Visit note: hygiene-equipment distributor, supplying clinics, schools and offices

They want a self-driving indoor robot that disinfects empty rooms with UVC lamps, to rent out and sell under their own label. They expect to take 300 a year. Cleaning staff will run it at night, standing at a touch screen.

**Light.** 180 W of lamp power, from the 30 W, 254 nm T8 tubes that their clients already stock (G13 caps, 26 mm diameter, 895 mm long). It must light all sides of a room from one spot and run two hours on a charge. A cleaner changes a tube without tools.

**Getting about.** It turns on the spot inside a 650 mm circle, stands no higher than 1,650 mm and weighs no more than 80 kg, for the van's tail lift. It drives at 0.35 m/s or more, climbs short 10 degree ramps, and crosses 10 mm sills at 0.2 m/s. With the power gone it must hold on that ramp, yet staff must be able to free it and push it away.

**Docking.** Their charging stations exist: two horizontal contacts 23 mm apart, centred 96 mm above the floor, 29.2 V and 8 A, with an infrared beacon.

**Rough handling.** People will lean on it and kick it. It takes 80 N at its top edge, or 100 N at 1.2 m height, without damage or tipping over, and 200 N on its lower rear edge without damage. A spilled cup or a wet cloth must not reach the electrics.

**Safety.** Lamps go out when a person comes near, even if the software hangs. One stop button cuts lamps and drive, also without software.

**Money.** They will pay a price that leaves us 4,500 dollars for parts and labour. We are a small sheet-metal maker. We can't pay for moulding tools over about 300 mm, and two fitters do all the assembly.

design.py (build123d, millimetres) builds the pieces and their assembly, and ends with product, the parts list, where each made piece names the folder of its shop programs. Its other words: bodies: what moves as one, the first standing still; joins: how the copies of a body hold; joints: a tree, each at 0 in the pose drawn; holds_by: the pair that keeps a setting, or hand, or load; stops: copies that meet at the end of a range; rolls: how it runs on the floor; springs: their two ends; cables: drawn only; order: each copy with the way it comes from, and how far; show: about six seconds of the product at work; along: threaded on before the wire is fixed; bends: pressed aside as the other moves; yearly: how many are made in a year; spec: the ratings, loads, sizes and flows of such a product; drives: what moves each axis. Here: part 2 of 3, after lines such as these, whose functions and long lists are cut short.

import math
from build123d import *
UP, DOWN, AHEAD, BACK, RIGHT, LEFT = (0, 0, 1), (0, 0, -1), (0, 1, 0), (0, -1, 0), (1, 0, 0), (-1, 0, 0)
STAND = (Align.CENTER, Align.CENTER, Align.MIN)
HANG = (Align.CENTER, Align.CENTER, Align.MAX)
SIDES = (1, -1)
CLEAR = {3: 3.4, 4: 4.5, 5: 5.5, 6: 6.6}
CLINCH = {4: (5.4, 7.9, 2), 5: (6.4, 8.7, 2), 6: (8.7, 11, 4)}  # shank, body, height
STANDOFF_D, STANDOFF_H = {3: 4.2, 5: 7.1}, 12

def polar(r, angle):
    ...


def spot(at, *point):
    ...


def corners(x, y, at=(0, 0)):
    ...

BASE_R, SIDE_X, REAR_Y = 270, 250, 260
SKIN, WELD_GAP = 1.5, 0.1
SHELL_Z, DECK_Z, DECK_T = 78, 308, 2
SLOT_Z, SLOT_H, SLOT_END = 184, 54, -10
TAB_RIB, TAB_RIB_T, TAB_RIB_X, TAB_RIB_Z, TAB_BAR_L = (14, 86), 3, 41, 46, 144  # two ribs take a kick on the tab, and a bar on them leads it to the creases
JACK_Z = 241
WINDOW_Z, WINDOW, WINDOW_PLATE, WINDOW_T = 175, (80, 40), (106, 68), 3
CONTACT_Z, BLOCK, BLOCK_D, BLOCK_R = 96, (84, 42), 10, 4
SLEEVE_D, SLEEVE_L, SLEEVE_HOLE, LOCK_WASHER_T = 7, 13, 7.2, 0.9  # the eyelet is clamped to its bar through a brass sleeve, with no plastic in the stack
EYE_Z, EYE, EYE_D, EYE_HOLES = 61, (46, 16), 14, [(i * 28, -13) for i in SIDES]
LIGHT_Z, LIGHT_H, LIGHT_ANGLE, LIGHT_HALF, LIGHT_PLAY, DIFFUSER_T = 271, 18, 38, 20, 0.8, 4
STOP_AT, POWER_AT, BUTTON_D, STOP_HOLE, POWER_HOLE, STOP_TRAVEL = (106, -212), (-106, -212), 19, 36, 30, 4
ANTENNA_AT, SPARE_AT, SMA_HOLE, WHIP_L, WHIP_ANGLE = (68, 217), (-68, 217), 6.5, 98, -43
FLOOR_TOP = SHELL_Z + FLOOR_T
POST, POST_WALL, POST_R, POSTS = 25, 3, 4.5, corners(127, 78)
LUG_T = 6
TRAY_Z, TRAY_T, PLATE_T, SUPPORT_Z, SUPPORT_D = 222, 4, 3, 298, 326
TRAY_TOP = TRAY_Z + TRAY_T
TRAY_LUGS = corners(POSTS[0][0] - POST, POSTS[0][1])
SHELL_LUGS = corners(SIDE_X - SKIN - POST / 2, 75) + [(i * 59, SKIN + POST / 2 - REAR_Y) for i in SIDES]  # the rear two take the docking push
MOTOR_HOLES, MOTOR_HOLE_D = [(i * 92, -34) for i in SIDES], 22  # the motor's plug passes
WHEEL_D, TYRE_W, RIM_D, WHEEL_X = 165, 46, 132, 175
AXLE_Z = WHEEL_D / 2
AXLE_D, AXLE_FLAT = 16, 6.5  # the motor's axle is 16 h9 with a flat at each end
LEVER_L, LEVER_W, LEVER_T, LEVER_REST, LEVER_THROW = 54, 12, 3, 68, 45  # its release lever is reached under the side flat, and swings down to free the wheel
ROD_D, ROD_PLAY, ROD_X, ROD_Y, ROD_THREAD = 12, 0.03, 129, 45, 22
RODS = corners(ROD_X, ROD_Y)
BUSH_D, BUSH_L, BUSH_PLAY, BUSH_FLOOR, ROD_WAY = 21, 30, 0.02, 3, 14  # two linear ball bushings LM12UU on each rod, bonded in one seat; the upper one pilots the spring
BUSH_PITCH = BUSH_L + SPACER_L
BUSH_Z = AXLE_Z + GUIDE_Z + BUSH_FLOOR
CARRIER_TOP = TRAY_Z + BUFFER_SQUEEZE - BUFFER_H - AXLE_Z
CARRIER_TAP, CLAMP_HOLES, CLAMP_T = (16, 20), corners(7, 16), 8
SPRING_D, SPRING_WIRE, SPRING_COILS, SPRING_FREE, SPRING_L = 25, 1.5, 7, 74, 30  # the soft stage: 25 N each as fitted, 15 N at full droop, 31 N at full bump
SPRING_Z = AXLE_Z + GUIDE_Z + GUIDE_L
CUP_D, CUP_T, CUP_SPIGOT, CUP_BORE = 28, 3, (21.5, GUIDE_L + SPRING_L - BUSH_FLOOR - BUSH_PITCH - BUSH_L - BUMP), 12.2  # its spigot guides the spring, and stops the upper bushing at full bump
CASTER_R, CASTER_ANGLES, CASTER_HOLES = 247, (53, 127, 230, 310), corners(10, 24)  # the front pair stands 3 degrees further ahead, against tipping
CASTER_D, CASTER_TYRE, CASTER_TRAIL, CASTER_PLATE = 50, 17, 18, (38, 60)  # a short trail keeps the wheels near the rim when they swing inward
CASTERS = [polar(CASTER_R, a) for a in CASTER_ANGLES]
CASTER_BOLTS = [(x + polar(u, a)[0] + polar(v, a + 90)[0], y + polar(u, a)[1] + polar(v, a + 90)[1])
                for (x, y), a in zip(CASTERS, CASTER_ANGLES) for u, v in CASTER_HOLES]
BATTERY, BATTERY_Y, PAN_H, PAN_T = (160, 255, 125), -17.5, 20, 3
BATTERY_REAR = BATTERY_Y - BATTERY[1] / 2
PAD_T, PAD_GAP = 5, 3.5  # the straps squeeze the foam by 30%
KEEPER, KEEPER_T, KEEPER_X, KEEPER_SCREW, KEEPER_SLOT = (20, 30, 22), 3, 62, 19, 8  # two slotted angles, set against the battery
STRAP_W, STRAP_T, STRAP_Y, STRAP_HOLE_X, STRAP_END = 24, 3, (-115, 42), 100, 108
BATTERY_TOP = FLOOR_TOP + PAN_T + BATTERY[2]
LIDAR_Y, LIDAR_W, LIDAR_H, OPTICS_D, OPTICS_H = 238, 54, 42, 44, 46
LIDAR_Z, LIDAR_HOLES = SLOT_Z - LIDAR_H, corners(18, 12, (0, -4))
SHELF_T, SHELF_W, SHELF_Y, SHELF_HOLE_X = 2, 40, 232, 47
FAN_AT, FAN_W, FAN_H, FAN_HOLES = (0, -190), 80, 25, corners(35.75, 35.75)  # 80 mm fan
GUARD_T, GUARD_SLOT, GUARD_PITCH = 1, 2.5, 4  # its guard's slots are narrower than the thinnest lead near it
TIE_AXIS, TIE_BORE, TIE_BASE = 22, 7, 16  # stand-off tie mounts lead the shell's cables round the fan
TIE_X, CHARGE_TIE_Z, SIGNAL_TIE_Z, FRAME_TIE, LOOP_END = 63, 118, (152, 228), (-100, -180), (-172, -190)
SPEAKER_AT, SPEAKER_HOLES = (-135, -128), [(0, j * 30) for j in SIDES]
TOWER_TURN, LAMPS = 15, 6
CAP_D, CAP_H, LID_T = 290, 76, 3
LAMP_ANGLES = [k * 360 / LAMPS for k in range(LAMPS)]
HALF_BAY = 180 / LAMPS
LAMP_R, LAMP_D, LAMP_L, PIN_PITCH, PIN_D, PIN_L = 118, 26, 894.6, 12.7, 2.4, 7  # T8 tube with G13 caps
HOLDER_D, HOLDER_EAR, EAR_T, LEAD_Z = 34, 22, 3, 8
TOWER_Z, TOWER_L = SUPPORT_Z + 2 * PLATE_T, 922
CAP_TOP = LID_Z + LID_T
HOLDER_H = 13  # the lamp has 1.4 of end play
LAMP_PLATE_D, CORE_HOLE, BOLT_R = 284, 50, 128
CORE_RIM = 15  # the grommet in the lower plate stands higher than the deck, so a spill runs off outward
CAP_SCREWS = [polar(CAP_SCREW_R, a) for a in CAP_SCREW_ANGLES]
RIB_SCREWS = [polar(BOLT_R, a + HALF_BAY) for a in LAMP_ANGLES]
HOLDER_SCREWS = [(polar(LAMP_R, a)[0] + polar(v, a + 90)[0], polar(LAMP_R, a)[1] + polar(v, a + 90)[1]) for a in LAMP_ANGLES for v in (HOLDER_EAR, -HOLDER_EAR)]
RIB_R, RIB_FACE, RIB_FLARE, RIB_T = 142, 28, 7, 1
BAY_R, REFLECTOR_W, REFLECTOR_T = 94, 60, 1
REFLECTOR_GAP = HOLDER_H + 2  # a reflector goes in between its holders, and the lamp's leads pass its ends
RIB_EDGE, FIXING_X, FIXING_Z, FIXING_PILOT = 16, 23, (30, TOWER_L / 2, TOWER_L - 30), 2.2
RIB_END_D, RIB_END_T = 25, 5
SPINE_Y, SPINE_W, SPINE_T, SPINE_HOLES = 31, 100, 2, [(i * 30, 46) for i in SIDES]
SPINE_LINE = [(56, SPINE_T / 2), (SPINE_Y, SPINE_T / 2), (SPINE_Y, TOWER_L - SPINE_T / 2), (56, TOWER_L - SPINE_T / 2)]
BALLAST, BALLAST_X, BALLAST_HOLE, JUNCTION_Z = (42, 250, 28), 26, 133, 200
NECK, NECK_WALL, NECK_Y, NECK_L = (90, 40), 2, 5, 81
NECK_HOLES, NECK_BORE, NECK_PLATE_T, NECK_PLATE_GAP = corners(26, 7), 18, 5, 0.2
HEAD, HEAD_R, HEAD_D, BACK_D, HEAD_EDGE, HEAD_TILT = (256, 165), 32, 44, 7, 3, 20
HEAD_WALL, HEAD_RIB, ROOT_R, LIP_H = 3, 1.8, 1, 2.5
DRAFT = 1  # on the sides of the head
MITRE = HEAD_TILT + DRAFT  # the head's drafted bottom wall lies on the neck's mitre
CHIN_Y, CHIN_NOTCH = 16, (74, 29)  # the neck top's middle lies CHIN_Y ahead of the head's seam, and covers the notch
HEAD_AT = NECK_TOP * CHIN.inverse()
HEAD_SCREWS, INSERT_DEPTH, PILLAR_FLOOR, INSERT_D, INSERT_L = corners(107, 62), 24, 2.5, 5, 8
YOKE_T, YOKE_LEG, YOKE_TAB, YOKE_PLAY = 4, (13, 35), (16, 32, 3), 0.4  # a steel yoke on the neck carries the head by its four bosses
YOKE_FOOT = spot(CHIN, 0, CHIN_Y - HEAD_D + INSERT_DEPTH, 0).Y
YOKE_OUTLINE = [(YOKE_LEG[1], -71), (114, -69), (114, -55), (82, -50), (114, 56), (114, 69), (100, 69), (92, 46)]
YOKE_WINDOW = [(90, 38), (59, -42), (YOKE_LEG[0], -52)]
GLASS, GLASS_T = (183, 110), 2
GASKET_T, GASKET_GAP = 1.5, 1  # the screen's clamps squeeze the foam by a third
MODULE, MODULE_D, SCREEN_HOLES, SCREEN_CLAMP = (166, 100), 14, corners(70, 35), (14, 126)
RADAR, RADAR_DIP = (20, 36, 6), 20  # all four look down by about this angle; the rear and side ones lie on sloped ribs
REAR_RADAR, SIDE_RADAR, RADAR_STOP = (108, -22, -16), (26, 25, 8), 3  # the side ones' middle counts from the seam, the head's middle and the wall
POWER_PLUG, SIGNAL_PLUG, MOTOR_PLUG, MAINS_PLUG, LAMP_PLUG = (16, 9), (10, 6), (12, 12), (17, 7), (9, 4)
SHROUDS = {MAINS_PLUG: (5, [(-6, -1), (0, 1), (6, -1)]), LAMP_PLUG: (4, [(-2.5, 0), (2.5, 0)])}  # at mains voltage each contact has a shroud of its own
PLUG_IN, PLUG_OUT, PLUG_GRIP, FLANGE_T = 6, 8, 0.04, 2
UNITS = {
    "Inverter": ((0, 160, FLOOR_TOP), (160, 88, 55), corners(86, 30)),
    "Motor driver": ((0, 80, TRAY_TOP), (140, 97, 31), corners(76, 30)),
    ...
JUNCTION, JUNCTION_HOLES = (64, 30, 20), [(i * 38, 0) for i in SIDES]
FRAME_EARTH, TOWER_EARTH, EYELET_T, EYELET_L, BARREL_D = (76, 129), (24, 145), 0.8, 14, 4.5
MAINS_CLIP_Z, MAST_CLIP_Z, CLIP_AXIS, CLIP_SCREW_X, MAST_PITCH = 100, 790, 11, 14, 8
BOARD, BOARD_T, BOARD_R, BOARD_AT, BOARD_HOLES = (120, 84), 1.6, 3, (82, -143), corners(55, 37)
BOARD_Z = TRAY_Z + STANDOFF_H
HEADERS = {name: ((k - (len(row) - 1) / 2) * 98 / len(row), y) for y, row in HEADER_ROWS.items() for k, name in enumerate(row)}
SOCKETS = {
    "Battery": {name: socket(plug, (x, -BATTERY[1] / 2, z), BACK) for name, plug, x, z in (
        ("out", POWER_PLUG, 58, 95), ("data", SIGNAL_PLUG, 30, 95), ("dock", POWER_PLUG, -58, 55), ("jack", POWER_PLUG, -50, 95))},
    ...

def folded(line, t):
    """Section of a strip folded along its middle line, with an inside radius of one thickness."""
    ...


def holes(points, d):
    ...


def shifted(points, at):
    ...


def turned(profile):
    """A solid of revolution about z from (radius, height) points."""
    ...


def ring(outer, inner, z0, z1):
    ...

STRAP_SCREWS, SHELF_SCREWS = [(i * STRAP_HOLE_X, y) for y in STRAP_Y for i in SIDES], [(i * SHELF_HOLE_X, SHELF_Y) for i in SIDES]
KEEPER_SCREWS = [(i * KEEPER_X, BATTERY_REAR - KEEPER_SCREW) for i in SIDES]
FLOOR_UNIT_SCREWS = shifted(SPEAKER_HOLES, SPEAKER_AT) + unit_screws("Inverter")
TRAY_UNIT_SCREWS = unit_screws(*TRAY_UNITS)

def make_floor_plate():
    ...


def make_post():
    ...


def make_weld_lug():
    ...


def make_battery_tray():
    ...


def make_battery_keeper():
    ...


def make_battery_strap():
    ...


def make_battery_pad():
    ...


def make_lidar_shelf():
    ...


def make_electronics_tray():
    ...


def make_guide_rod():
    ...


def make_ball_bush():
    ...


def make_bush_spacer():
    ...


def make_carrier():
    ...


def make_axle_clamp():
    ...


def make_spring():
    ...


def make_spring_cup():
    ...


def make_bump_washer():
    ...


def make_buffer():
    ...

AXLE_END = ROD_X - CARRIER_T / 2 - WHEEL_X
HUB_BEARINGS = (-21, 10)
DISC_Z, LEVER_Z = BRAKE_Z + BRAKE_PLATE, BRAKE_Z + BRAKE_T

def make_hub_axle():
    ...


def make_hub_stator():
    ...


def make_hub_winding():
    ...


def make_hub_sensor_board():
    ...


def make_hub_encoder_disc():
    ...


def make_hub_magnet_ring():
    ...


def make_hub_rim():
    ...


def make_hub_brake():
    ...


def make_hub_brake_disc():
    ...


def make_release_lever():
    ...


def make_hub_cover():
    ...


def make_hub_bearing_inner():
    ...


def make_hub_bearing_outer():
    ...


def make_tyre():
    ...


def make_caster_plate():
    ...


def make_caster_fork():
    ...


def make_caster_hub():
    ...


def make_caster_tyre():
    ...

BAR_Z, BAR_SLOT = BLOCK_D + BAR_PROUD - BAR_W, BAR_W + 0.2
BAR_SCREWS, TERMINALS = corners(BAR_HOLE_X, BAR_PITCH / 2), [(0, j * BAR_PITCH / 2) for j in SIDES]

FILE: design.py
def make_charging_socket():
    with BuildPart() as p:
        add(turned([(0, 1), (1, 1), (1, -8), (3, -8), (3, 2), (6, 2), (7, 1), (7, 0), (6, 0), (6, -12), (5, -12), (5, -18), (0, -18)]))
    return p.part


def make_stop_switch():
    r = BUTTON_D / 2
    with BuildPart() as p:
        add(turned([(0, -6), (6, -6), (6, 10), (11, 10), (11, 4), (14, 3), (14, 0), (r, 0), (r, -14), (9, -14), (9, -40), (0, -40)]))
    return p.part


def make_stop_mushroom():
    skirt = 10 + STOP_TRAVEL
    with BuildPart() as p:  # a flat crown in a shallow cone, a short rim and a tapered underside
        add(turned([(0, 23), (0, STOP_TRAVEL - 6), (5.95, STOP_TRAVEL - 6), (5.95, skirt), (12, skirt), (16, skirt + 2.5), (16, 20), (15, 21), (8, 23)]))
    return p.part


def make_power_switch():
    r = BUTTON_D / 2
    with BuildPart() as p:
        add(turned([(0, 0), (8, 0), (8, 3.5), (10, 3.5), (11, 2.5), (11, 0), (r, 0), (r, -14), (9, -14), (9, -40), (0, -40)]))
    return p.part


def make_power_lens():
    with BuildPart() as p:
        Cylinder(8, 3.5, align=STAND)
    return p.part


def make_antenna_socket():
    with BuildPart() as p:  # SMA bulkhead with its right-angle coupling
        with BuildSketch():
            RegularPolygon(5, 6)
        extrude(amount=3)
        Cylinder(4, 14, align=STAND)
        Cylinder(3, 11, align=HANG)
    return p.part


def make_antenna_plug():
    with BuildPart() as p:  # SMA
        add(nut(6, 8, 8))
        with Locations((0, 0, 7)):
            Cylinder(3, 6, align=STAND)
    return p.part


def make_antenna_whip():
    with BuildPart() as p:
        with BuildSketch(Plane.YZ.offset(-5)):
            with Locations((0, 18.5)):
                Circle(4.5)
        extrude(amount=WHIP_L + 5)
        fillet(p.edges().filter_by(GeomType.CIRCLE), 2.5)
        with Locations((0, 0, 14)):
            Cylinder(3, 4, align=STAND)
    return p.part


def make_blanking_plug():
    r = SMA_HOLE / 2
    with BuildPart() as p:
        add(turned([(0, 1), (3.5, 1), (5, 0), (r, 0), (r, -DECK_T), (r + 0.4, -DECK_T), (r - 0.5, -DECK_T - 2), (0, -DECK_T - 2)]))
    return p.part


# ---------------------------------------------------------------- tower

def in_bay(p, q):
    """A point of the lamp bay beside a rib (p outward, q toward the rib), in the rib's own axes."""
    return polar(p, HALF_BAY)[0] + polar(q, HALF_BAY - 90)[0], polar(p, HALF_BAY)[1] + polar(q, HALF_BAY - 90)[1]


RIB_CORNER = (RIB_R - RIB_T / 2, RIB_FACE / 2)
RIB_WALL = (polar(RIB_CORNER[0], HALF_BAY)[0] + polar(RIB_CORNER[1], HALF_BAY)[1] - BAY_R + RIB_T / 2) / math.cos(math.radians(HALF_BAY + RIB_FLARE))
RIB_HALF = [RIB_CORNER, shifted([polar(RIB_WALL, 180 - RIB_FLARE)], RIB_CORNER)[0], in_bay(BAY_R - RIB_T / 2, RIB_EDGE)]
RIB_LINE = [(x, -y) for x, y in RIB_HALF[::-1]] + RIB_HALF


def make_rib():
    with BuildPart() as p:
        extrude(folded(RIB_LINE, RIB_T), amount=TOWER_L, dir=UP)
        for j in SIDES:
            with BuildSketch(Plane.YZ.rotated((0, 0, j * HALF_BAY)).offset(BAY_R)):
                add(holes([(-j * FIXING_X, z) for z in FIXING_Z], FIXING_PILOT))
            extrude(amount=2 * RIB_T, both=True, mode=Mode.SUBTRACT)
    return p.part


def make_rib_end():
    x, y = RIB_R - RIB_T, RIB_FACE / 2 - RIB_T / 2
    spread = RIB_END_D * math.tan(math.radians(RIB_FLARE))
    with BuildPart() as p:
        with BuildSketch() as s:
            Polygon((x - RIB_END_D, -y - spread), (x, -y), (x, y), (x - RIB_END_D, y + spread), align=None)
            fillet(s.vertices(), 2)
            add(holes([(BOLT_R, 0)], 5), mode=Mode.SUBTRACT)  # M5
        extrude(amount=RIB_END_T)
    return p.part


def make_reflector():
    with BuildPart() as p:
        with BuildSketch():
            Rectangle(REFLECTOR_W, TOWER_L - 2 * REFLECTOR_GAP)
            add(holes([(i * FIXING_X, z - TOWER_L / 2) for z in FIXING_Z for i in SIDES], CLEAR[3]), mode=Mode.SUBTRACT)
        extrude(amount=REFLECTOR_T)
    return p.part


def make_lamp_plate():
    with BuildPart() as p:
        with BuildSketch():
            Circle(LAMP_PLATE_D / 2)
            Circle(CORE_HOLE / 2, mode=Mode.SUBTRACT)
            add(holes(RIB_SCREWS + SPINE_HOLES, CLEAR[5]), mode=Mode.SUBTRACT)
            add(holes(CAP_SCREWS, STANDOFF_D[5]).rotate(Axis.Z, -TOWER_TURN), mode=Mode.SUBTRACT)  # used in the upper plate only
            add(holes(HOLDER_SCREWS, 3), mode=Mode.SUBTRACT)  # M3
        extrude(amount=PLATE_T)
    return p.part


BALLAST_NUTS = [(x, TOWER_L / 2 + j * BALLAST_HOLE) for x in (BALLAST_X, -BALLAST_X, 0) for j in SIDES]
JUNCTION_NUTS, CLIP_NUTS = shifted(JUNCTION_HOLES, (0, JUNCTION_Z)), [(CLIP_SCREW_X, z) for z in (MAINS_CLIP_Z, MAST_CLIP_Z)]
SPINE_NUTS = BALLAST_NUTS + JUNCTION_NUTS + CLIP_NUTS + [TOWER_EARTH]


def make_ballast_spine():
    with BuildPart() as p:
        extrude(Plane.YZ * folded(SPINE_LINE, SPINE_T), amount=SPINE_W / 2, both=True)
        extrude(holes(SPINE_HOLES, CLINCH[5][0]), amount=TOWER_L, dir=UP, mode=Mode.SUBTRACT)
        extrude(Plane.XZ.offset(-SPINE_Y) * holes(SPINE_NUTS, CLINCH[4][0]), amount=SPINE_T, both=True, mode=Mode.SUBTRACT)
    return p.part


def make_core_grommet():
    r = CORE_HOLE / 2
    with BuildPart() as p:
        add(turned([(r - 2, -PLATE_T - 2), (r + 0.5, -PLATE_T - 2), (r + 0.8, -PLATE_T), (r, -PLATE_T), (r, 0), (r + 3, 0), (r + 3, 2), (r, 2), (r, CORE_RIM), (r - 2, CORE_RIM)]))
    return p.part


def make_lamp():
    with BuildPart() as p:
        Cylinder(LAMP_D / 2, LAMP_L - 30)
    return p.part


def make_lamp_cap():
    with BuildPart() as p:  # G13
        Cylinder(LAMP_D / 2, 15, align=STAND)
        with Locations(*[(0, j * PIN_PITCH / 2) for j in SIDES]):
            Cylinder(PIN_D / 2, PIN_L, align=HANG)
    return p.part


def make_lamp_holder():
    with BuildPart() as p:  # G13: the pins slide in from +x and lock by a quarter turn
        with BuildSketch():
            SlotOverall(2 * HOLDER_EAR + 9, 9, rotation=90)
            add(holes([(0, j * HOLDER_EAR) for j in SIDES], CLEAR[3]), mode=Mode.SUBTRACT)
        extrude(amount=EAR_T)
        Cylinder(HOLDER_D / 2, HOLDER_H, align=STAND)
        add(ring(PIN_PITCH + PIN_D, PIN_PITCH - PIN_D, HOLDER_H - PIN_L, HOLDER_H), mode=Mode.SUBTRACT)
        with Locations((-PIN_PITCH / 2, 0, HOLDER_H)):
            Box(HOLDER_D, PIN_D + 0.4, PIN_L, align=(Align.MIN, Align.CENTER, Align.MAX), mode=Mode.SUBTRACT)
    return p.part


def make_cap_band():
    with BuildPart() as p:
        add(ring(CAP_D, CAP_D - 2 * SKIN, 0, CAP_H - LID_T))
    return p.part


def make_cap_lid():
    with BuildPart() as p:
        with BuildSketch():
            Circle(CAP_D / 2)
            add(holes(shifted(NECK_HOLES, (0, NECK_Y)) + CAP_SCREWS, CLEAR[5]), mode=Mode.SUBTRACT)
            add(holes([(0, NECK_Y)], NECK_BORE), mode=Mode.SUBTRACT)
        extrude(amount=LID_T)
    return p.part


# ---------------------------------------------------------------- neck and head

def neck_section(inset):
    with BuildSketch() as s:
        SlotOverall(NECK[0] - 2 * inset, NECK[1] - 2 * inset)
    return s.sketch


def make_neck():
    with BuildPart() as p:
        with BuildSketch():
            add(neck_section(0))
            add(neck_section(NECK_WALL), mode=Mode.SUBTRACT)
        extrude(amount=NECK_L + NECK[1])
        split(bisect_by=Plane.XY.rotated((-MITRE, 0, 0)).offset(NECK_L * math.cos(math.radians(MITRE))), keep=Keep.BOTTOM)
    return p.part


def make_neck_plate():
    with BuildPart() as p:
        with BuildSketch():
            add(neck_section(NECK_WALL + NECK_PLATE_GAP))
            Circle(NECK_BORE / 2, mode=Mode.SUBTRACT)
            add(holes(NECK_HOLES, 5), mode=Mode.SUBTRACT)  # M5
        extrude(amount=NECK_PLATE_T)
    return p.part


def make_neck_top():
    x0, x1, _ = YOKE_TAB
    with BuildPart() as p:
        with BuildSketch():
            add(neck_section(NECK_WALL + NECK_PLATE_GAP))
            Circle(NECK_BORE / 2, mode=Mode.SUBTRACT)
            with Locations(*[(i * (x0 + x1) / 2, CHIN_Y - HEAD_D + INSERT_DEPTH + YOKE_T / 2) for i in SIDES]):
                Rectangle(x1 - x0 + YOKE_PLAY, YOKE_T + YOKE_PLAY, mode=Mode.SUBTRACT)
        extrude(amount=YOKE_T)
    return p.part


def make_head_yoke():
    x0, x1, depth = YOKE_TAB
    foot = [(YOKE_LEG[0], 0), (x0, 0), (x0, -depth), (x1, -depth), (x1, 0), (YOKE_LEG[1], 0)]
    half = YOKE_WINDOW + shifted(foot, (0, YOKE_FOOT)) + YOKE_OUTLINE
    with BuildPart() as p:
        with BuildSketch() as s:
            Polygon(*half, *[(-x, y) for x, y in half[::-1]], align=None)
            fillet([v for v in s.vertices() if v.Y > YOKE_FOOT + 1], 5)
            add(holes(HEAD_SCREWS, CLEAR[4]), mode=Mode.SUBTRACT)
        extrude(amount=YOKE_T)
    return p.part


def head_section(inset):
    with BuildSketch() as s:
        RectangleRounded(HEAD[0] - 2 * inset, HEAD[1] - 2 * inset, HEAD_R - inset)
    return s.sketch


def head_form(z, depth, way, inset=0.0, edge=HEAD_EDGE):
    """The head's section at z, drawn out with draft and rounded at its far end."""
    with BuildPart() as p:
        extrude(Plane.XY.offset(z) * head_section(inset), amount=depth, dir=way, taper=DRAFT)
        fillet(p.faces().sort_by(Axis((0, 0, 0), way))[-1].edges(), edge)
    return p.part


def drafted(section, z, height, way):
    """Ribs, bosses and their bores, with half the walls' draft."""
    with BuildPart() as p:
        extrude(section, amount=height, dir=UP, taper=DRAFT / 2)
    return Pos(0, 0, z) * (p.part if way == UP else p.part.mirror(Plane.XY))


def roots(p, z):
    """The edges where bosses and ledges stand on the floor at z."""
    floor = p.faces().filter_by(Axis.Z).filter_by_position(Axis.Z, z - 0.01, z + 0.01).sort_by(SortBy.AREA)[-1]
    return [edge for wire in floor.inner_wires() for edge in wire.edges()]


def lip_section(outer, inner, gap):
    """The step joint between the two halves; it stops short of the neck."""
    with BuildSketch() as s:
        add(head_section(outer))
        add(head_section(inner), mode=Mode.SUBTRACT)
        with Locations((0, -HEAD[1] / 2)):
            Rectangle(gap, 20, mode=Mode.SUBTRACT)
    return s.sketch


def screen_opening():
    with BuildPart() as p:
        with BuildSketch():
            RectangleRounded(GLASS[0] + 0.8, GLASS[1] + 0.8, 3.4)
        extrude(amount=-GLASS_T - GASKET_GAP)
        with BuildSketch():
            RectangleRounded(MODULE[0] + 2, MODULE[1] + 2, 2)
        extrude(amount=-GLASS_T - GASKET_GAP - HEAD_WALL)
    return p.part


SIDE_WALLS = [Pos(i * (HEAD[0] / 2 - HEAD_WALL), 0, -HEAD_D) * Rot(0, -i * (90 + DRAFT), 0) for i in SIDES]  # z points into the head
SIDE_SEATS = [wall * Pos(i * SIDE_RADAR[0], *SIDE_RADAR[1:]) * Rot(-RADAR_DIP, 0, 0) for i, wall in zip(SIDES, SIDE_WALLS)]
REAR_SEAT = Pos(*REAR_RADAR) * Rot(HEAD_TILT + RADAR_DIP, 180, 0)


def rear_radar_seat():
    """Two sloped ribs behind the bezel, with a stop at their deep end; the radar looks out between them."""
    foot, top = (spot(REAR_SEAT, 0, y, 0) for y in (-RADAR[1] / 2, RADAR[1]))
    with BuildSketch() as ribs:
        with Locations((foot.X, foot.Y - RADAR_STOP)):
            with GridLocations(RADAR[0] - HEAD_RIB, 1, 2, 1):
                Rectangle(HEAD_RIB, RADAR[1], align=STAND[1:])
    with BuildPart() as p:
        add(drafted(ribs.sketch, -HEAD_WALL / 2, RADAR_STOP - foot.Z - HEAD_WALL / 2, DOWN))
        with BuildSketch(Plane.YZ.offset(foot.X)):
            Polygon((foot.Y, foot.Z), (foot.Y, -HEAD_D), (top.Y, -HEAD_D), (top.Y, top.Z), align=None)
        extrude(amount=RADAR[0], both=True, mode=Mode.SUBTRACT)
    return p.part


def side_radar_seat():
    """A low and a high rib on the right wall."""
    with BuildSketch() as ribs:
        with Locations(((HEAD[0] - HEAD_WALL) / 2 - 0.5, SIDE_RADAR[1])):
            with GridLocations(1, RADAR[1] - 6, 1, 2):
                Rectangle(RADAR[0], HEAD_RIB, align=(Align.MAX, Align.CENTER))
    with BuildPart() as p:
        add(drafted(ribs.sketch, -HEAD_WALL + 0.5, HEAD_D - SIDE_RADAR[0] + RADAR[0] / 2 - HEAD_WALL, DOWN))
        split(bisect_by=Plane(SIDE_SEATS[0]), keep=Keep.BOTTOM)
    return p.part


def make_head_shell():
    rib_l = (HEAD[1] - MODULE[1]) / 2 - 4
    with BuildSketch() as ribs:  # in pairs under the ends of the screen clamps
        with Locations(*corners(SCREEN_HOLES[0][0], (MODULE[1] + rib_l) / 2 + 2)):
            with GridLocations(8, 1, 2, 1):
                Rectangle(HEAD_RIB, rib_l)
    with BuildSketch() as gussets:
        with Locations(*[Pos(x, y) * Rot(0, 0, math.degrees(math.atan2(y / abs(y), x / abs(x)))) * Pos(8.5, 0) for x, y in HEAD_SCREWS]):
            Rectangle(10, HEAD_RIB)
    with BuildPart() as p:
        add(head_form(-HEAD_D, HEAD_D, UP))
        add(head_form(-HEAD_D, HEAD_D - HEAD_WALL, UP, HEAD_WALL, ROOT_R), mode=Mode.SUBTRACT)
        extrude(Plane.XY.offset(-HEAD_D) * lip_section(HEAD_WALL / 2, HEAD_WALL + 1, NECK[0]), amount=LIP_H + 0.3, dir=UP, mode=Mode.SUBTRACT)
        with BuildSketch(Plane.XY.offset(-HEAD_WALL)):  # ledge for the glass
            RectangleRounded(GLASS[0] + 0.8 + 2 * HEAD_WALL, GLASS[1] + 0.8 + 2 * HEAD_WALL, 3.4 + HEAD_WALL)
        extrude(amount=-GLASS_T - GASKET_GAP)
        add(drafted(holes(HEAD_SCREWS, 9.4), -HEAD_WALL, INSERT_DEPTH - HEAD_WALL, DOWN))
        fillet(roots(p, -HEAD_WALL), ROOT_R)
        for section in (ribs, gussets):
            add(drafted(section.sketch, -HEAD_WALL / 2, MODULE_D - HEAD_WALL / 2, DOWN))
        add([rear_radar_seat(), side_radar_seat(), side_radar_seat().mirror(Plane.YZ)])
        add(drafted(holes(HEAD_SCREWS, INSERT_D - 0.3), -INSERT_DEPTH, INSERT_DEPTH - HEAD_WALL, UP), mode=Mode.SUBTRACT)
        extrude(Plane.XY.offset(-INSERT_DEPTH) * holes(HEAD_SCREWS, INSERT_D), amount=INSERT_L, dir=UP, mode=Mode.SUBTRACT)
        add(screen_opening(), mode=Mode.SUBTRACT)
        with BuildSketch(Plane.XZ.offset(HEAD[1] / 2)) as notch:  # the shell slides onto the yoke's legs
            with Locations((0, -HEAD_D)):
                Trapezoid(*CHIN_NOTCH, 90 - DRAFT, align=STAND[1:])
            fillet(notch.vertices().group_by(Axis.Y)[-1], 3)
        extrude(amount=-2 * HEAD_WALL, mode=Mode.SUBTRACT)
    return p.part


PILLAR_TOP = HEAD_D - INSERT_DEPTH - YOKE_T  # the back's z counts from the seam


def screw_wells():
    return drafted(holes(HEAD_SCREWS, 9), -BACK_D, BACK_D + PILLAR_TOP - PILLAR_FLOOR, UP)


def make_head_back():
    floor = HEAD_WALL - BACK_D
    with BuildPart() as p:
        add(head_form(0, BACK_D, DOWN))
        extrude(lip_section(HEAD_WALL / 2 + 0.25, HEAD_WALL + 1, NECK[0] + 2), amount=LIP_H, dir=UP)
        add(head_form(LIP_H, LIP_H - floor, DOWN, HEAD_WALL, ROOT_R), mode=Mode.SUBTRACT)
        add(drafted(holes(HEAD_SCREWS, 13), floor, PILLAR_TOP - floor, UP))
        fillet(roots(p, floor), ROOT_R)
        with BuildSketch(Plane.XY.offset(floor)):  # ribs
            with GridLocations(1, 50, 1, 2):
                Rectangle(HEAD[0] - HEAD_WALL, HEAD_RIB)
            with GridLocations(140, 1, 2, 1):
                Rectangle(HEAD_RIB, HEAD[1] - HEAD_WALL)
        extrude(amount=HEAD_WALL)
        add(screw_wells(), mode=Mode.SUBTRACT)
        extrude(holes(HEAD_SCREWS, CLEAR[4]), amount=PILLAR_TOP, dir=UP, mode=Mode.SUBTRACT)
    return p.part


def make_screen_gasket():
    with BuildPart() as p:
        with BuildSketch():
            RectangleRounded(*GLASS, 3)
            RectangleRounded(MODULE[0] + 2, MODULE[1] + 2, 2, mode=Mode.SUBTRACT)
        extrude(amount=GASKET_T)
    return p.part


def make_screen_clamp():
    with BuildPart() as p:
        with BuildSketch():
            RectangleRounded(*SCREEN_CLAMP, 2)
            add(holes([(0, j * SCREEN_HOLES[0][1]) for j in SIDES], CLEAR[3]), mode=Mode.SUBTRACT)
        extrude(amount=SKIN)
    return p.part


def make_screen():
    with BuildPart() as p:
        with BuildSketch():
            RectangleRounded(*GLASS, 3)
        extrude(amount=-GLASS_T)
        Box(*MODULE, MODULE_D, align=HANG)
        Box(100, 60, 30, align=HANG)
        extrude(Plane.XY.offset(-MODULE_D) * holes(SCREEN_HOLES, 3), amount=6, dir=UP, mode=Mode.SUBTRACT)
        add(sockets("Screen"), mode=Mode.SUBTRACT)
    return p.part


def make_person_sensor():
    with BuildPart() as p:
        Box(*RADAR, align=STAND)
    return p.part


# ---------------------------------------------------------------- bought electrics

def plug_section(size, grip=0.0):
    """Battery, signal, motor, mains and lamp plugs each have a face of their own."""
    w, h = (v + grip for v in size)
    with BuildSketch() as s:
        if size in SHROUDS:
            add(holes(SHROUDS[size][1], SHROUDS[size][0] + grip))
        elif size == MOTOR_PLUG:
            Circle(w / 2)
            with Locations((0, h / 2)):  # the key
                Rectangle(w, 2, mode=Mode.SUBTRACT)
        else:
            Rectangle(w, h)
            chamfer(s.vertices().group_by(Axis.Y)[-1], h / 4)  # the key
    return s.sketch


def sockets(name):
    return [extrude(at * plug_section(size), amount=-PLUG_IN, mode=Mode.PRIVATE) for size, at in SOCKETS[name].values()]


def plug(size):
    with BuildPart() as p:
        extrude(plug_section(size, PLUG_GRIP), amount=-PLUG_IN)
        Box(size[0] + 2, size[1] + 2, PLUG_OUT, align=STAND)
        chamfer(p.edges().group_by(Axis.Z)[0], 0.5)
    return p.part

def cased(name, size, screws):
    """A case on a flange, with its keyed sockets."""
    reach = [max(abs(s[k]) for s in screws) + 5 for k in (0, 1)]
    with BuildPart() as p:
        with BuildSketch():
            RectangleRounded(*size[:2], 3)
        extrude(amount=size[2])
        with BuildSketch():
            RectangleRounded(2 * max(reach[0], 8), 2 * max(reach[1], 8), 2)
            add(holes(screws, CLEAR[4]), mode=Mode.SUBTRACT)
        extrude(amount=FLANGE_T)
        if name in SOCKETS:
            add(sockets(name), mode=Mode.SUBTRACT)
    return p.part


def finned(name, count, pitch):
    _, size, screws = UNITS[name]
    with BuildPart() as p:
        add(cased(name, size, screws))
        with Locations((0, 0, size[2])):
            with GridLocations(pitch, 1, count, 1):
                Box(pitch / 2, size[1], 5, align=HANG, mode=Mode.SUBTRACT)
    return p.part


def make_inverter():
    return finned("Inverter", 7, 8)


def make_motor_driver():
    return finned("Motor driver", 15, 8)


def make_computer():
    return finned("Computer", 13, 8)


def make_converter():
    return finned("Converter", 2, 30)


def make_contactor():
    return cased("Drive contactor", *UNITS["Drive contactor"][1:])


def make_fuse_block():
    _, size, screws = UNITS["Fuse block"]
    with BuildPart() as p:
        add(cased("Fuse block", size, screws))
        with Locations((13, 0, size[2])):
            with GridLocations(1, 20, 1, len(SOCKETS["Fuse block"])):
                Box(16, 5, 6, align=STAND)
    return p.part


def make_junction():
    return cased("Junction", JUNCTION, JUNCTION_HOLES)


def make_ballast():
    return cased("Ballast 1", BALLAST, [(0, j * BALLAST_HOLE) for j in SIDES])


def make_battery():
    with BuildPart() as p:
        Box(*BATTERY, align=STAND)
        fillet(p.edges(), 4)
        add(sockets("Battery"), mode=Mode.SUBTRACT)
    return p.part


def make_lidar_body():
    with BuildPart() as p:
        with BuildSketch():
            RectangleRounded(LIDAR_W, LIDAR_W, 3)
        extrude(amount=LIDAR_H)
        with Locations((0, 0, LIDAR_H)):
            Cylinder(4, 16, align=HANG, mode=Mode.SUBTRACT)
        extrude(holes(LIDAR_HOLES, 3), amount=8, dir=UP, mode=Mode.SUBTRACT)
        add(sockets("Lidar"), mode=Mode.SUBTRACT)
    return p.part


def make_lidar_window():
    with BuildPart() as p:
        Cylinder(OPTICS_D / 2, OPTICS_H, align=STAND)
        fillet(p.edges().sort_by(Axis.Z)[-1], 3)
        Cylinder(OPTICS_D / 2 - 2, OPTICS_H - 4, align=STAND, mode=Mode.SUBTRACT)
    return p.part


def make_lidar_mirror():
    with BuildPart() as p:
        Cylinder(15, 36, align=STAND)
        split(bisect_by=Plane((0, 0, 20), z_dir=(0, 1, 1)), keep=Keep.BOTTOM)
        Cylinder(3.95, 15, align=HANG)
    return p.part


def make_fan():
    with BuildPart() as p:
        with BuildSketch():
            RectangleRounded(FAN_W, FAN_W, 4)
            Circle(FAN_W / 2 - 2, mode=Mode.SUBTRACT)
            add(holes(FAN_HOLES, CLEAR[4]), mode=Mode.SUBTRACT)
        extrude(amount=FAN_H)
        with Locations((0, 0, FAN_H)):
            Cylinder(16, FAN_H - 2, align=HANG)
            with PolarLocations(27, 4, 45):
                Box(26, 4, 2, align=HANG)
        with Locations((0, 0, 12)):
            with PolarLocations(25, 7):
                Box(22, 18, 1.2, rotation=(40, 0, 0))
    return p.part


def make_fan_guard():
    with BuildPart() as p:
        with BuildSketch():
            RectangleRounded(FAN_W, FAN_W, 4)
            for k in range(6):
                Circle(FAN_W / 2 - 2 - k * GUARD_PITCH, mode=Mode.SUBTRACT)
                Circle(FAN_W / 2 - 2 - k * GUARD_PITCH - GUARD_SLOT)
            for i in SIDES:
                Rectangle(FAN_W, 3, rotation=i * 45)
            add(holes(FAN_HOLES, CLEAR[4]), mode=Mode.SUBTRACT)
        extrude(amount=GUARD_T)
    return p.part


def make_dust_filter():
    with BuildPart() as p:
        Cylinder(42, 1.5, align=HANG)
    return p.part


def make_speaker():
    with BuildPart() as p:
        with BuildSketch():
            SlotOverall(2 * SPEAKER_HOLES[0][1] + 10, 12, rotation=90)
            add(holes(SPEAKER_HOLES, CLEAR[4]), mode=Mode.SUBTRACT)
            Circle(23, mode=Mode.SUBTRACT)
        extrude(amount=FLANGE_T)
        add(turned([(22, 0), (25, 0), (25, 4), (14, 13), (14, 22), (0, 22), (0, 8), (7, 8)]))
    return p.part


def make_ring_terminal():
    with BuildPart() as p:  # the lead leaves toward +y
        with BuildSketch():
            Circle(4)
            Rectangle(3, EYELET_L, align=STAND[1:])
            Circle(2.15, mode=Mode.SUBTRACT)
        extrude(amount=EYELET_T)
        with Locations((0, EYELET_L, BARREL_D / 2)):
            Cylinder(BARREL_D / 2, 8, rotation=(90, 0, 0), align=STAND)
    return p.part


def cable_clip(*bores):
    """A screw-on clip round cables (x, diameter) that run along y."""
    with BuildPart() as p:
        Box(16, 10, CLIP_AXIS + 5, align=STAND)
        with BuildSketch():
            with Locations((CLIP_SCREW_X / 2, 0)):
                SlotCenterToCenter(CLIP_SCREW_X, 10)
            add(holes([(CLIP_SCREW_X, 0)], CLEAR[4]), mode=Mode.SUBTRACT)
        extrude(amount=SKIN)
        for x, d in bores:
            extrude(Plane.XZ * holes([(x, CLIP_AXIS)], d), amount=5, both=True, mode=Mode.SUBTRACT)
    return p.part


def make_tie_mount():
    with BuildPart() as p:  # with its tie drawn tight round leads that run along y
        Box(TIE_BASE, TIE_BASE, 2, align=STAND)
        Box(6, 5, TIE_AXIS, align=STAND)
        with Locations(Pos(0, 0, TIE_AXIS) * Rot(90, 0, 0)):
            Cylinder(TIE_BORE / 2 + 1.2, 5)
            Cylinder(TIE_BORE / 2, 5, mode=Mode.SUBTRACT)
    return p.part


def grommet(hole, bore, t, head=1.5):
    r = hole / 2
    with BuildPart() as p:
        add(turned([(bore / 2, -1.5), (r + 0.5, -1.5), (r + 0.8, 0), (r, 0), (r, t), (r + 2, t), (r + 2, t + head), (bore / 2, t + head)]))
    return p.part


# ---------------------------------------------------------------- standard parts

def screw(d, length, head_d, head_h, key=None, top_d=None):
    """A socket screw (key across flats) or, without key, a cross-recess screw; top_d domes the head."""
    with BuildPart() as p:
        with BuildSketch(Plane.XZ):
            with BuildLine():
                rim = head_h * (0.15 if key and top_d else 0.45 if top_d else 0.9)
                top = top_d / 2 if top_d else head_d * 0.45
                Polyline((top, head_h), (0, head_h), (0, -length), (d * 0.4, -length), (d / 2, d * 0.1 - length), (d / 2, 0), (head_d / 2, 0), (head_d / 2, rim))
                if top_d:
                    RadiusArc((head_d / 2, rim), (top, head_h), -head_d * 0.55)
                else:
                    Line((head_d / 2, rim), (top, head_h))
            make_face()
        revolve(axis=Axis.Z)
        with BuildSketch(Plane.XY.offset(head_h)):
            if key:
                RegularPolygon(key / 2, 6, major_radius=False)
            else:
                Rectangle(d, d / 5)
                Rectangle(d / 5, d)
        extrude(amount=-head_h * 0.55, mode=Mode.SUBTRACT)
    return p.part


def cap_screw(d, length):
    return screw(d, length, {3: 5.5, 4: 7, 5: 8.5, 6: 10}[d], d, {3: 2.5, 4: 3, 5: 4, 6: 5}[d])


def button_screw(d, length):
    return screw(d, length, {3: 5.7, 4: 7.6, 5: 9.5, 6: 10.5}[d], 0.55 * d, {3: 2, 4: 2.5, 5: 3, 6: 4}[d], 0.85 * d)


def nut(d, flats, h, collar=0):
    with BuildPart() as p:
        with BuildSketch():
            RegularPolygon(flats / 2, 6, major_radius=False)
        extrude(amount=h)
        if collar:
            Cylinder(flats / 2 - 0.5, h + collar, align=STAND)
        Cylinder(d / 2, h + collar, align=STAND, mode=Mode.SUBTRACT)
    return p.part


def clinch_nut(d):
    shank, body, h = CLINCH[d]
    return turned([(d / 2, -0.9), (shank / 2, -0.9), (shank / 2, 0), (body / 2, 0), (body / 2, h), (d / 2, h)])


def with_washer(piece, d, t):
    """A screw on its captive washer or flange."""
    with BuildPart() as p:
        add(Pos(0, 0, t) * piece)
        Cylinder(d / 2, t, align=STAND)
    return p.part


def tapping_screw():
    with BuildPart() as p:  # 2.9 x 6.5
        add(screw(2.9, 4.2, 5.5, 2.4, top_d=3.6))
        add(turned([(0, 0), (1.45, 0), (1.45, -4.2), (0.3, -6.5), (0, -6.5)]))
    return p.part


# ---------------------------------------------------------------- places

FLIP = Rot(180, 0, 0)
TOWER = Pos(0, 0, TOWER_Z) * Rot(0, 0, TOWER_TURN)
TOWER_ENDS = (TOWER, TOWER * Pos(0, 0, TOWER_L) * FLIP)  # z points into the tower from either plate
BAYS = [TOWER * Rot(0, 0, a) * Plane.YZ.offset(BAY_R).location for a in LAMP_ANGLES]  # x across a reflector, y up, z outward
HOLDERS = [end * Rot(0, 0, j * a) * Pos(LAMP_R, 0, 0) for end, j in zip(TOWER_ENDS, SIDES) for a in LAMP_ANGLES]
SPINE_REAR = TOWER * Plane.XZ.offset(SPINE_T / 2 - SPINE_Y).location
SPINE_FRONT = SPINE_REAR * Pos(0, 0, -SPINE_T) * Rot(0, 180, 0)
EARTHS = [Pos(*FRAME_EARTH, TRAY_TOP), SPINE_REAR * Pos(*TOWER_EARTH)]
BALLASTS = [face * Pos(x, TOWER_L / 2, 0) for face, x in ((SPINE_REAR, BALLAST_X), (SPINE_REAR, -BALLAST_X), (SPINE_FRONT, 0))]
HUBS = [Plane((i * WHEEL_X, 0, AXLE_Z), DOWN, (i, 0, 0)).location for i in SIDES]
CARRIERS = [Pos(i * ROD_X, 0, AXLE_Z) for i in SIDES]
CASTER_AXLES = [Pos(x, y - CASTER_TRAIL, CASTER_D / 2) * Rot(0, 90, 0) for x, y in CASTERS]
LIGHTS = [Pos(0, 0, LIGHT_Z) * Rot(0, 0, 90 - i * LIGHT_ANGLE) for i in SIDES]
RADARS = [HEAD_AT * at for at in (REAR_SEAT, SIDE_SEATS[0], Pos(0, 0, HEAD_WALL - HEAD_D - BACK_D), SIDE_SEATS[1])]  # each looks along its -z
PLACES = {**{name: Pos(*unit[0]) for name, unit in UNITS.items()}, "Battery": Pos(0, BATTERY_Y, FLOOR_TOP + PAN_T), "Lidar": Pos(0, LIDAR_Y, LIDAR_Z),
          "Junction": SPINE_REAR * Pos(0, JUNCTION_Z, 0), **{f"Ballast {k}": at for k, at in enumerate(BALLASTS, 1)}, "Screen": HEAD_AT}
PLUGS = {size: [(unit, PLACES[unit] * at) for unit, own in SOCKETS.items() for s, at in own.values() if s == size]
         for size in (POWER_PLUG, SIGNAL_PLUG, MOTOR_PLUG, MAINS_PLUG, LAMP_PLUG)}


def rear(z, depth=0.0):
    """On the rear flat, or depth inside it, with z pointing out."""
    return Pos(0, depth - REAR_Y, z) * Rot(90, 0, 0)


ANTENNA_PLUG = Pos(*ANTENNA_AT, DECK_Z - 3) * FLIP
EYELETS = [rear(CONTACT_Z) * Pos(*at, BAR_Z - SLEEVE_L) * Rot(0, 180, -40) for at in TERMINALS]
SHELL_TIES = [rear(z, SKIN) * Pos(i * TIE_X, 0) * FLIP * Rot(0, 0, turn) for i, turn, heights in ((-1, 90, (CHARGE_TIE_Z, JACK_Z)), (1, 0, SIGNAL_TIE_Z)) for z in heights]
FRAME_TIES = [at * Rot(0, 0, 90) for at in (Pos(*FRAME_TIE, FLOOR_TOP), Pos(*FRAME_TIE, TRAY_Z) * FLIP)]


def on(points, z, base=Pos()):
    return [base * Pos(x, y, z) for x, y in points]


def under(points, z, base=Pos()):
    return [at * FLIP for at in on(points, z, base)]


# ---------------------------------------------------------------- harness

BEND = 3.1  # a cable's bend radius, in diameters
REAR_RUN = -210  # cables from below rise here, behind the tray
TIE_RUN, PAIR = SKIN + TIE_AXIS - REAR_Y, 1.9  # the shell's leads run here; two in one tie lie PAIR off its middle


def tail(at, point, way):
    """Where a cable leaves a part, and which way."""
    return spot(at, *point), spot(at * Pos(*point), *way) - spot(at, *point)


def port(unit, name):
    return tail(PLACES[unit] * SOCKETS[unit][name][1], (0, 0, PLUG_OUT), UP)


def header(name):
    return tail(Pos(*BOARD_AT, BOARD_Z), (*HEADERS[name], BOARD_T), UP)


def cable(d, finish, start, via, end, body="frame"):
    """Straight runs from start over the corners to end, with a bend at each corner. The first bend rides on body."""
    line = [start[0], *map(Vector, via), end[0]]
    through = [(line[0], start[1])]
    for a, b, c in zip(line, line[1:], line[2:]):
        u, v = (b - a).normalized(), (c - b).normalized()
        half = math.radians(u.get_angle(v)) / 2
        if half > 0.005:
            r, mid = BEND * d, (u + v).normalized()
            through += [(b - u * r * math.tan(half), u), (b + (v - u).normalized() * r * (1 / math.cos(half) - 1), mid), (b + v * r * math.tan(half), v)]
    through.append((line[-1], -end[1]))
    return {"d": d, "finish": finish, "through": [[body if k < 4 else "frame", [round(x, 2) for x in p], [round(x, 3) for x in way]] for k, (p, way) in enumerate(through)]}


def riser(end, d, lane, y=None):
    """Corners from a cable's end up to its lane over the electronics; y places the upright run."""
    p = end[0] if abs(end[1].Z) > 0.9 else end[0] + end[1] * (BEND * d + 1)
    foot = (p.X, p.Y if y is None else y, p.Z)
    return ([] if abs(end[1].Z) > 0.9 else [foot]) + [(*foot[:2], lane)]


def arch(d, finish, start, end, lane, *via, y=None):
    return cable(d, finish, start, riser(start, d, lane, y) + [(*p, lane) for p in via] + riser(end, d, lane)[::-1], end)


def motor_leads(i, hand, hub, lane):
    """Axle to driver, with a loop for the suspension; the encoder's tail goes to the driver too, and the brake's to the board."""
    x, y = i * MOTOR_HOLES[0][0], MOTOR_HOLES[0][1]
    end = port("Motor driver", hand)
    via = [(x, 0, AXLE_Z), (x, 0, 122), (x, -62, 158), (x, y, 190), (x, y, TRAY_TOP + 31), end[0] + end[1] * 26]
    encoder, brake = ((end[0] + Vector(-i * j * PAIR, -2, 3), Vector(UP)) for j in SIDES)
    return [cable(7, "black rubber", tail(hub, (0, 0, AXLE_END), DOWN), via, end, f"{hand} carrier"),
            arch(3, "grey plastic", encoder, port("Motor driver", f"{hand} encoder"), 262),
            arch(3, "black plastic", brake, header(f"brake {hand}"), lane)]


def load_tap(contactor):
    """The coil lead's third core goes on to the load terminal."""
    start, end = ((p + Vector(0, y, 0), way) for (p, way), y in ((port(contactor, "coil"), 4), (port(contactor, "out"), 6)))
    return arch(2, "red plastic", start, end, start[0].Z + 8)


def lamp_lead(ballast, i, lamp, j):
    """From the ballast's lower (j = -1) or upper end, along the core's wall and past the reflector's end to the holder."""
    start = port(ballast, (i, j))
    wall = [spot(TOWER, *polar(72, LAMP_ANGLES[lamp]), TOWER_L / 2 + j * z) for z in (220, TOWER_L / 2 - LEAD_Z)]
    return cable(3.5, "white plastic", start, [start[0] + start[1] * 17, *wall], tail(HOLDERS[lamp + LAMPS * (j > 0)], (-HOLDER_D / 2, 0, LEAD_Z), LEFT))


def ballast_feed(name, ballast, *via):
    start, end = port("Junction", name), port(ballast, "in")
    return cable(4, "grey plastic", start, [start[0] + start[1] * 18, *[spot(TOWER, *p) for p in via], end[0] + end[1] * 28], end)


def radar(k, j):
    return tail(RADARS[k], (0, j * 10, RADAR[2]), UP)


def link(start, end, stubs, *via):
    """From one person sensor to the next, over corners in the head's axes."""
    return cable(2.5, "grey plastic", start, [start[0] + start[1] * stubs[0], *[spot(HEAD_AT, *p) for p in via], end[0] + end[1] * stubs[1]], end)


def mast(i, lane):
    """Corners up the tower's core: behind the ballasts, through the clip on the spine, and up the neck."""
    x = i * MAST_PITCH / 2
    clip = [spot(SPINE_REAR, x, MAST_CLIP_Z + z, CLIP_AXIS) for z in (-25, 25)]
    return [(x, -2, lane), (x, -2, clip[0].Z - 60), *clip, (x, NECK_Y, CAP_TOP - 60), (x, NECK_Y, CAP_TOP + NECK_L)]


def service_loop(k, end, aside=0):
    """Corners from a tie on the shell, out to the left and back through a tie on the frame to the battery: the shell rises 130 on it, and the plug is then in reach."""
    high, low = (spot(ties[k], 0, 0, TIE_AXIS) + Vector(0, aside, 0) for ties in (SHELL_TIES, FRAME_TIES))
    turn = [(LOOP_END[0], LOOP_END[1] + aside, z) for z in (max(high.Z, low.Z + 24), low.Z)]
    return [high - Vector(17, 0, 0), *turn, low - Vector(20, 0, 0), low + Vector(12, 0, 0), (end.X, low.Y, end.Z)]


def charge_lead(i, eyelet, finish):
    start, (p, way) = tail(eyelet, (0, EYELET_L, BARREL_D / 2), AHEAD), port("Battery", "dock")
    end = (p - Vector(4 * i, 0, 0), way)
    return cable(3, finish, start, [start[0] + start[1] * 8, (10 - TAB_RIB_X, TIE_RUN + i * PAIR, CHARGE_TIE_Z), *service_loop(0, end[0], i * PAIR)], end)


def harness():
    thick, thin, red, black, grey = 6, 3, "red plastic", "black plastic", "grey plastic"
    eye_lane, speaker_lane, mains_lane, screen_lane, radar_lane, camera_lane = 254, 270, 268, 275, 264, 284
    camera, over_screen = tail(rear(WINDOW_Z, SKIN + WINDOW_T), (WINDOW_PLATE[0] / 2, 10, -12), RIGHT), [(62, 52, -19), (40, 52, -34)]
    mains, screen, jack = port("Junction", "in"), port("Screen", "in"), port("Battery", "jack")
    stop, power = (tail(Pos(*at, DECK_Z), (0, 9, -32), AHEAD) for at in (STOP_AT, POWER_AT))
    light = [tail(at, (BASE_R - SKIN - 3, 0, 0), LEFT) for at in LIGHTS]
    eye, speaker = tail(rear(EYE_Z, SKIN), (30, EYE[1] / 2 + 1, -10), AHEAD), tail(Pos(*SPEAKER_AT, FLOOR_TOP), (0, 0, 22), UP)
    frame_earth, tower_earth = (tail(at, (0, EYELET_L, BARREL_D / 2), AHEAD) for at in EARTHS)
    bond, junction_earth = frame_earth[0] + frame_earth[1] * 9, tail(PLACES["Junction"], (TOWER_EARTH[0], -JUNCTION[1] / 2, 11), BACK)
    return [
        arch(thick, red, port("Battery", "out"), port("Fuse block", "in"), 286, y=REAR_RUN),
        arch(thick, red, port("Fuse block", "drive"), port("Drive contactor", "in"), 286),
        arch(thick, red, port("Drive contactor", "out"), port("Motor driver", "in"), 286),
        arch(thick, red, port("Fuse block", "lamps"), port("Lamp contactor", "in"), 286, (130, -34), (-100, -20)),
        arch(thick, red, port("Lamp contactor", "out"), port("Inverter", "in"), 286, (-160, 34), (-90, 54)),
        arch(4, red, port("Fuse block", "converter"), port("Converter", "in"), 284, (140, -50), (-140, -46)),
        arch(4, red, port("Fuse block", "controller"), header("supply"), 277),
        arch(thin, red, port("Converter", "computer"), port("Computer", "in"), 288, (-104, -104)),
        arch(thin, red, port("Lidar", "in"), port("Converter", "lidar"), 276),
        arch(4, grey, port("Lidar", "data"), port("Computer", "lidar"), 267),
        arch(thin, grey, port("Computer", "controller"), header("computer"), 270),
        arch(thin, grey, port("Motor driver", "bus"), header("driver bus"), 262),
        arch(thin, grey, port("Battery", "data"), header("battery"), 260, y=REAR_RUN + 5),
        arch(thin, black, port("Drive contactor", "coil"), header("drive coil"), 276, (150, -50), (148, -100)),
        arch(thin, black, port("Lamp contactor", "coil"), header("lamp coil"), 280, (-140, -24), (60, -70)),
        load_tap("Drive contactor"), load_tap("Lamp contactor"),
        arch(thin, black, port("Inverter", "enable"), header("inverter"), 292),
        arch(thin, black, tail(ANTENNA_PLUG, (0, 0, 13), UP), port("Computer", "antenna"), 276),
        cable(thin, grey, camera, [camera[0] + camera[1] * 11, (TIE_X - PAIR, TIE_RUN, SIGNAL_TIE_Z[1] - 15), (TIE_X - PAIR, TIE_RUN, camera_lane),
                                   *riser(port("Computer", "camera"), thin, camera_lane)[::-1]], port("Computer", "camera")),
        arch(thin, black, tail(Pos(*FAN_AT, FLOOR_TOP), (FAN_W / 2, -28, FAN_H - 5), RIGHT), header("fan"), 252),
        cable(thin, grey, eye, [(eye[0].X, eye[0].Y, CONTACT_Z), (eye[0].X, TIE_RUN, CHARGE_TIE_Z), (TIE_X + PAIR, TIE_RUN, SIGNAL_TIE_Z[0] - 12), (TIE_X + PAIR, TIE_RUN, eye_lane),
                                *riser(header("dock eye"), thin, eye_lane)], header("dock eye")),
        cable(thin, black, speaker, [speaker[0] + speaker[1] * 25, (-72, REAR_RUN, 160), (-72, REAR_RUN, speaker_lane), *riser(port("Computer", "speaker"), thin, speaker_lane)[::-1]],
              port("Computer", "speaker")),
        cable(4, red, stop, riser(header("stop"), 4, stop[0].Z), header("stop")),
        cable(4, black, power, [power[0] + power[1] * 16, *riser(header("power button"), 4, power[0].Z)], header("power button")),
        *[cable(thin, black, end, [end[0] + end[1] * 30, (i * 76, 116, LIGHT_Z), *riser(header(name), thin, LIGHT_Z)], header(name))
          for i, end, name in zip(SIDES, light, ("light right", "light left"))],
        cable(5, red, tail(rear(JACK_Z), (0, 0, -18), DOWN), [(0, -216, JACK_Z), (15 - TIE_X, TIE_RUN, JACK_Z), *service_loop(1, jack[0])], jack),
        charge_lead(1, EYELETS[0], red), charge_lead(-1, EYELETS[1], black),
        *[lead for side in zip(SIDES, ("right", "left"), HUBS, (268, 256)) for lead in motor_leads(*side)],
        cable(thick, "orange plastic", port("Inverter", "out"), riser(port("Inverter", "out"), thick, mains_lane) + riser(mains, thick, mains_lane), mains),
        cable(2.5, "green plastic", frame_earth, [bond], tail(Pos(bond.X, bond.Y, FLOOR_TOP), (0, 0, UNITS["Inverter"][1][2]), UP)),
        cable(2.5, "green plastic", junction_earth, [end[0] + end[1] * 7 for end in (junction_earth, tower_earth)], tower_earth),
        ballast_feed("right", "Ballast 1"), ballast_feed("left", "Ballast 2"), ballast_feed("front", "Ballast 3", (62, 17, 243), (62, 46, 250)),
        *[lamp_lead(f"Ballast {k}", i, lamp, j) for k, lamps in enumerate(((0, 5), (4, 3), (2, 1)), 1) for i, lamp in zip(SIDES, lamps) for j in SIDES],
        cable(5, black, port("Computer", "screen"), [*riser(port("Computer", "screen"), 5, screen_lane), *mast(-1, screen_lane), screen[0] + screen[1] * 15], screen),
        cable(4, grey, header("radar"), [*riser(header("radar"), 4, radar_lane), *mast(1, radar_lane), spot(HEAD_AT, 4, -70, -27), spot(HEAD_AT, 10, -48, -38),
                                         radar(0, -1)[0] + radar(0, -1)[1] * 17], radar(0, -1)),
        link(radar(0, 1), radar(1, -1), (8, 20), (88, 0, -20)), link(radar(1, 1), radar(2, 1), (25, 9), *over_screen),
        link(radar(3, 1), radar(2, -1), (25, 9), *[(-x, y, z) for x, y, z in over_screen]),
    ]


if __name__ == "__main__":
    rib_end, inner_ring, outer_ring = make_rib_end(), make_hub_bearing_inner(), make_hub_bearing_outer()
    m6x10, m5x8, m4x6, m3x6 = cap_screw(6, 10), button_screw(5, 8), button_screw(4, 6), button_screw(3, 6)

    def copies(piece, places):
        return [at * piece for at in places]

    assembly = Compound(children=[
        Pos(0, 0, SHELL_Z) * make_floor_plate(),  # Floor plate-1
        *copies(make_post(), on(POSTS, FLOOR_TOP)),  # Post
        *copies(make_weld_lug(), on(POSTS, SUPPORT_Z - LUG_T) + on(TRAY_LUGS, TRAY_Z - LUG_T) + on(SHELL_LUGS, FLOOR_TOP)),  # Weld lug
        Pos(0, BATTERY_Y, FLOOR_TOP) * make_battery_tray(),  # Battery tray-1
        *copies(make_caster_plate(), [Pos(*c) * Rot(0, 0, a) for c, a in zip(CASTERS, CASTER_ANGLES)]),  # Caster plate
        *copies(make_caster_fork(), on(CASTERS, 0)),  # Caster fork
        *copies(make_caster_hub(), CASTER_AXLES),  # Caster hub
        *copies(make_caster_tyre(), [at * Pos(0, 0, j * (2 + CASTER_TYRE / 2)) for at in CASTER_AXLES for j in SIDES]),  # Caster tyre
        *copies(cap_screw(6, 16), on(CASTER_BOLTS, FLOOR_TOP)),  # Caster screw
        *copies(make_guide_rod(), on(RODS, FLOOR_TOP)),  # Guide rod
        *copies(with_washer(button_screw(5, 13), 11.8, 1), under(RODS, SHELL_Z)),  # Rod foot screw
        *copies(make_bump_washer(), on(RODS, FLOOR_TOP)),  # Bump washer
        *copies(make_carrier(), CARRIERS),  # Carrier
        *copies(make_ball_bush(), on(RODS, BUSH_Z + BUSH_PITCH) + on(RODS, BUSH_Z)),  # Ball bush
        *copies(make_bush_spacer(), on(RODS, BUSH_Z + BUSH_L)),  # Bush spacer
        *copies(make_buffer(), [at * Pos(0, 0, CARRIER_TOP) for at in CARRIERS]),  # Buffer
        *copies(make_axle_clamp(), [at * Pos(0, 0, -AXLE_FLAT - CLAMP_T) for at in CARRIERS]),  # Axle clamp
        *copies(cap_screw(6, 20), [s for at in CARRIERS for s in under(CLAMP_HOLES, -AXLE_FLAT - CLAMP_T, at)]),  # Clamp screw
        *copies(make_hub_axle(), HUBS),  # Hub axle
        *copies(make_hub_stator(), HUBS),  # Hub stator
        *copies(make_hub_winding(), [at * end * Pos(0, 0, 12) for at in HUBS for end in (Pos(), FLIP)]),  # Hub winding
        *copies(make_hub_sensor_board(), HUBS),  # Hub sensor board
        *copies(inner_ring, [at * Pos(0, 0, z) for at in HUBS for z in HUB_BEARINGS]),  # Hub bearing inner ring
        *copies(outer_ring, [at * Pos(0, 0, z) for at in HUBS for z in HUB_BEARINGS]),  # Hub bearing outer ring
        *copies(make_hub_encoder_disc(), HUBS),  # Hub encoder disc
        *copies(make_hub_magnet_ring(), HUBS),  # Hub magnet ring
        *copies(make_hub_rim(), HUBS),  # Hub rim
        *copies(make_hub_cover(), HUBS),  # Hub cover
        *copies(make_tyre(), HUBS),  # Tyre
        *copies(make_hub_brake(), HUBS),  # Hub brake
        *copies(make_hub_brake_disc(), HUBS),  # Hub brake disc
        *copies(make_release_lever(), [at * Pos(0, 0, LEVER_Z) * Rot(0, 0, -LEVER_REST) for at in HUBS]),  # Release lever
        *copies(make_spring(), on(RODS, SPRING_Z)),  # Spring
        *copies(make_spring_cup(), on(RODS, SPRING_Z + SPRING_L)),  # Spring cup
        *copies(nut(10, 16, 8.4, 3), on(RODS, SPRING_Z + SPRING_L + CUP_T)),  # Preload nut
        PLACES["Battery"] * make_battery(),  # Battery-1
        *copies(make_battery_pad(), on([(0, y) for y in STRAP_Y], BATTERY_TOP + PAD_GAP - PAD_T)),  # Battery pad
        *copies(make_battery_strap(), on([(0, y) for y in STRAP_Y], FLOOR_TOP)),  # Battery strap
        *copies(m4x6, on(SHELF_SCREWS, FLOOR_TOP + SHELF_T)),  # Floor screw
        *copies(make_battery_keeper(), on([(i * KEEPER_X, BATTERY_REAR) for i in SIDES], FLOOR_TOP)),  # Battery keeper
        *copies(button_screw(4, 8), on(STRAP_SCREWS, FLOOR_TOP + STRAP_T) + on(KEEPER_SCREWS, FLOOR_TOP + KEEPER_T)),  # Battery screw
        PLACES["Inverter"] * make_inverter(),  # Inverter-1
        Pos(*FAN_AT, FLOOR_TOP) * make_fan(),  # Fan-1
        Pos(*FAN_AT, FLOOR_TOP + FAN_H) * make_fan_guard(),  # Fan guard-1
        *copies(cap_screw(4, 30), on(shifted(FAN_HOLES, FAN_AT), FLOOR_TOP + FAN_H + GUARD_T)),  # Fan screw
        Pos(*FAN_AT, SHELL_Z) * make_dust_filter(),  # Dust filter-1
        Pos(*SPEAKER_AT, FLOOR_TOP) * make_speaker(),  # Speaker-1
        *copies(m4x6, on(FLOOR_UNIT_SCREWS, FLOOR_TOP + FLANGE_T) + on(TRAY_UNIT_SCREWS, TRAY_TOP + FLANGE_T)),  # Unit screw
        Pos(0, SHELF_Y, FLOOR_TOP) * make_lidar_shelf(),  # Lidar shelf-1
        PLACES["Lidar"] * make_lidar_body(),  # Lidar body-1
        Pos(0, LIDAR_Y, SLOT_Z) * make_lidar_window(),  # Lidar window-1
        Pos(0, LIDAR_Y, SLOT_Z) * make_lidar_mirror(),  # Lidar mirror-1
        *copies(button_screw(3, 8), under(LIDAR_HOLES, -SHELF_T, PLACES["Lidar"])),  # Lidar screw
        Pos(0, 0, TRAY_Z) * make_electronics_tray(),  # Electronics tray-1
        *copies(m6x10, on(TRAY_LUGS, TRAY_TOP)),  # Tray screw
        *copies(cap_screw(5, 12), on(RODS, TRAY_TOP)),  # Rod top screw
        *copies(grommet(MOTOR_HOLE_D, 8, TRAY_T), on(MOTOR_HOLES, TRAY_Z)),  # Tray grommet
        PLACES["Motor driver"] * make_motor_driver(),  # Motor driver-1
        PLACES["Computer"] * make_computer(),  # Computer-1
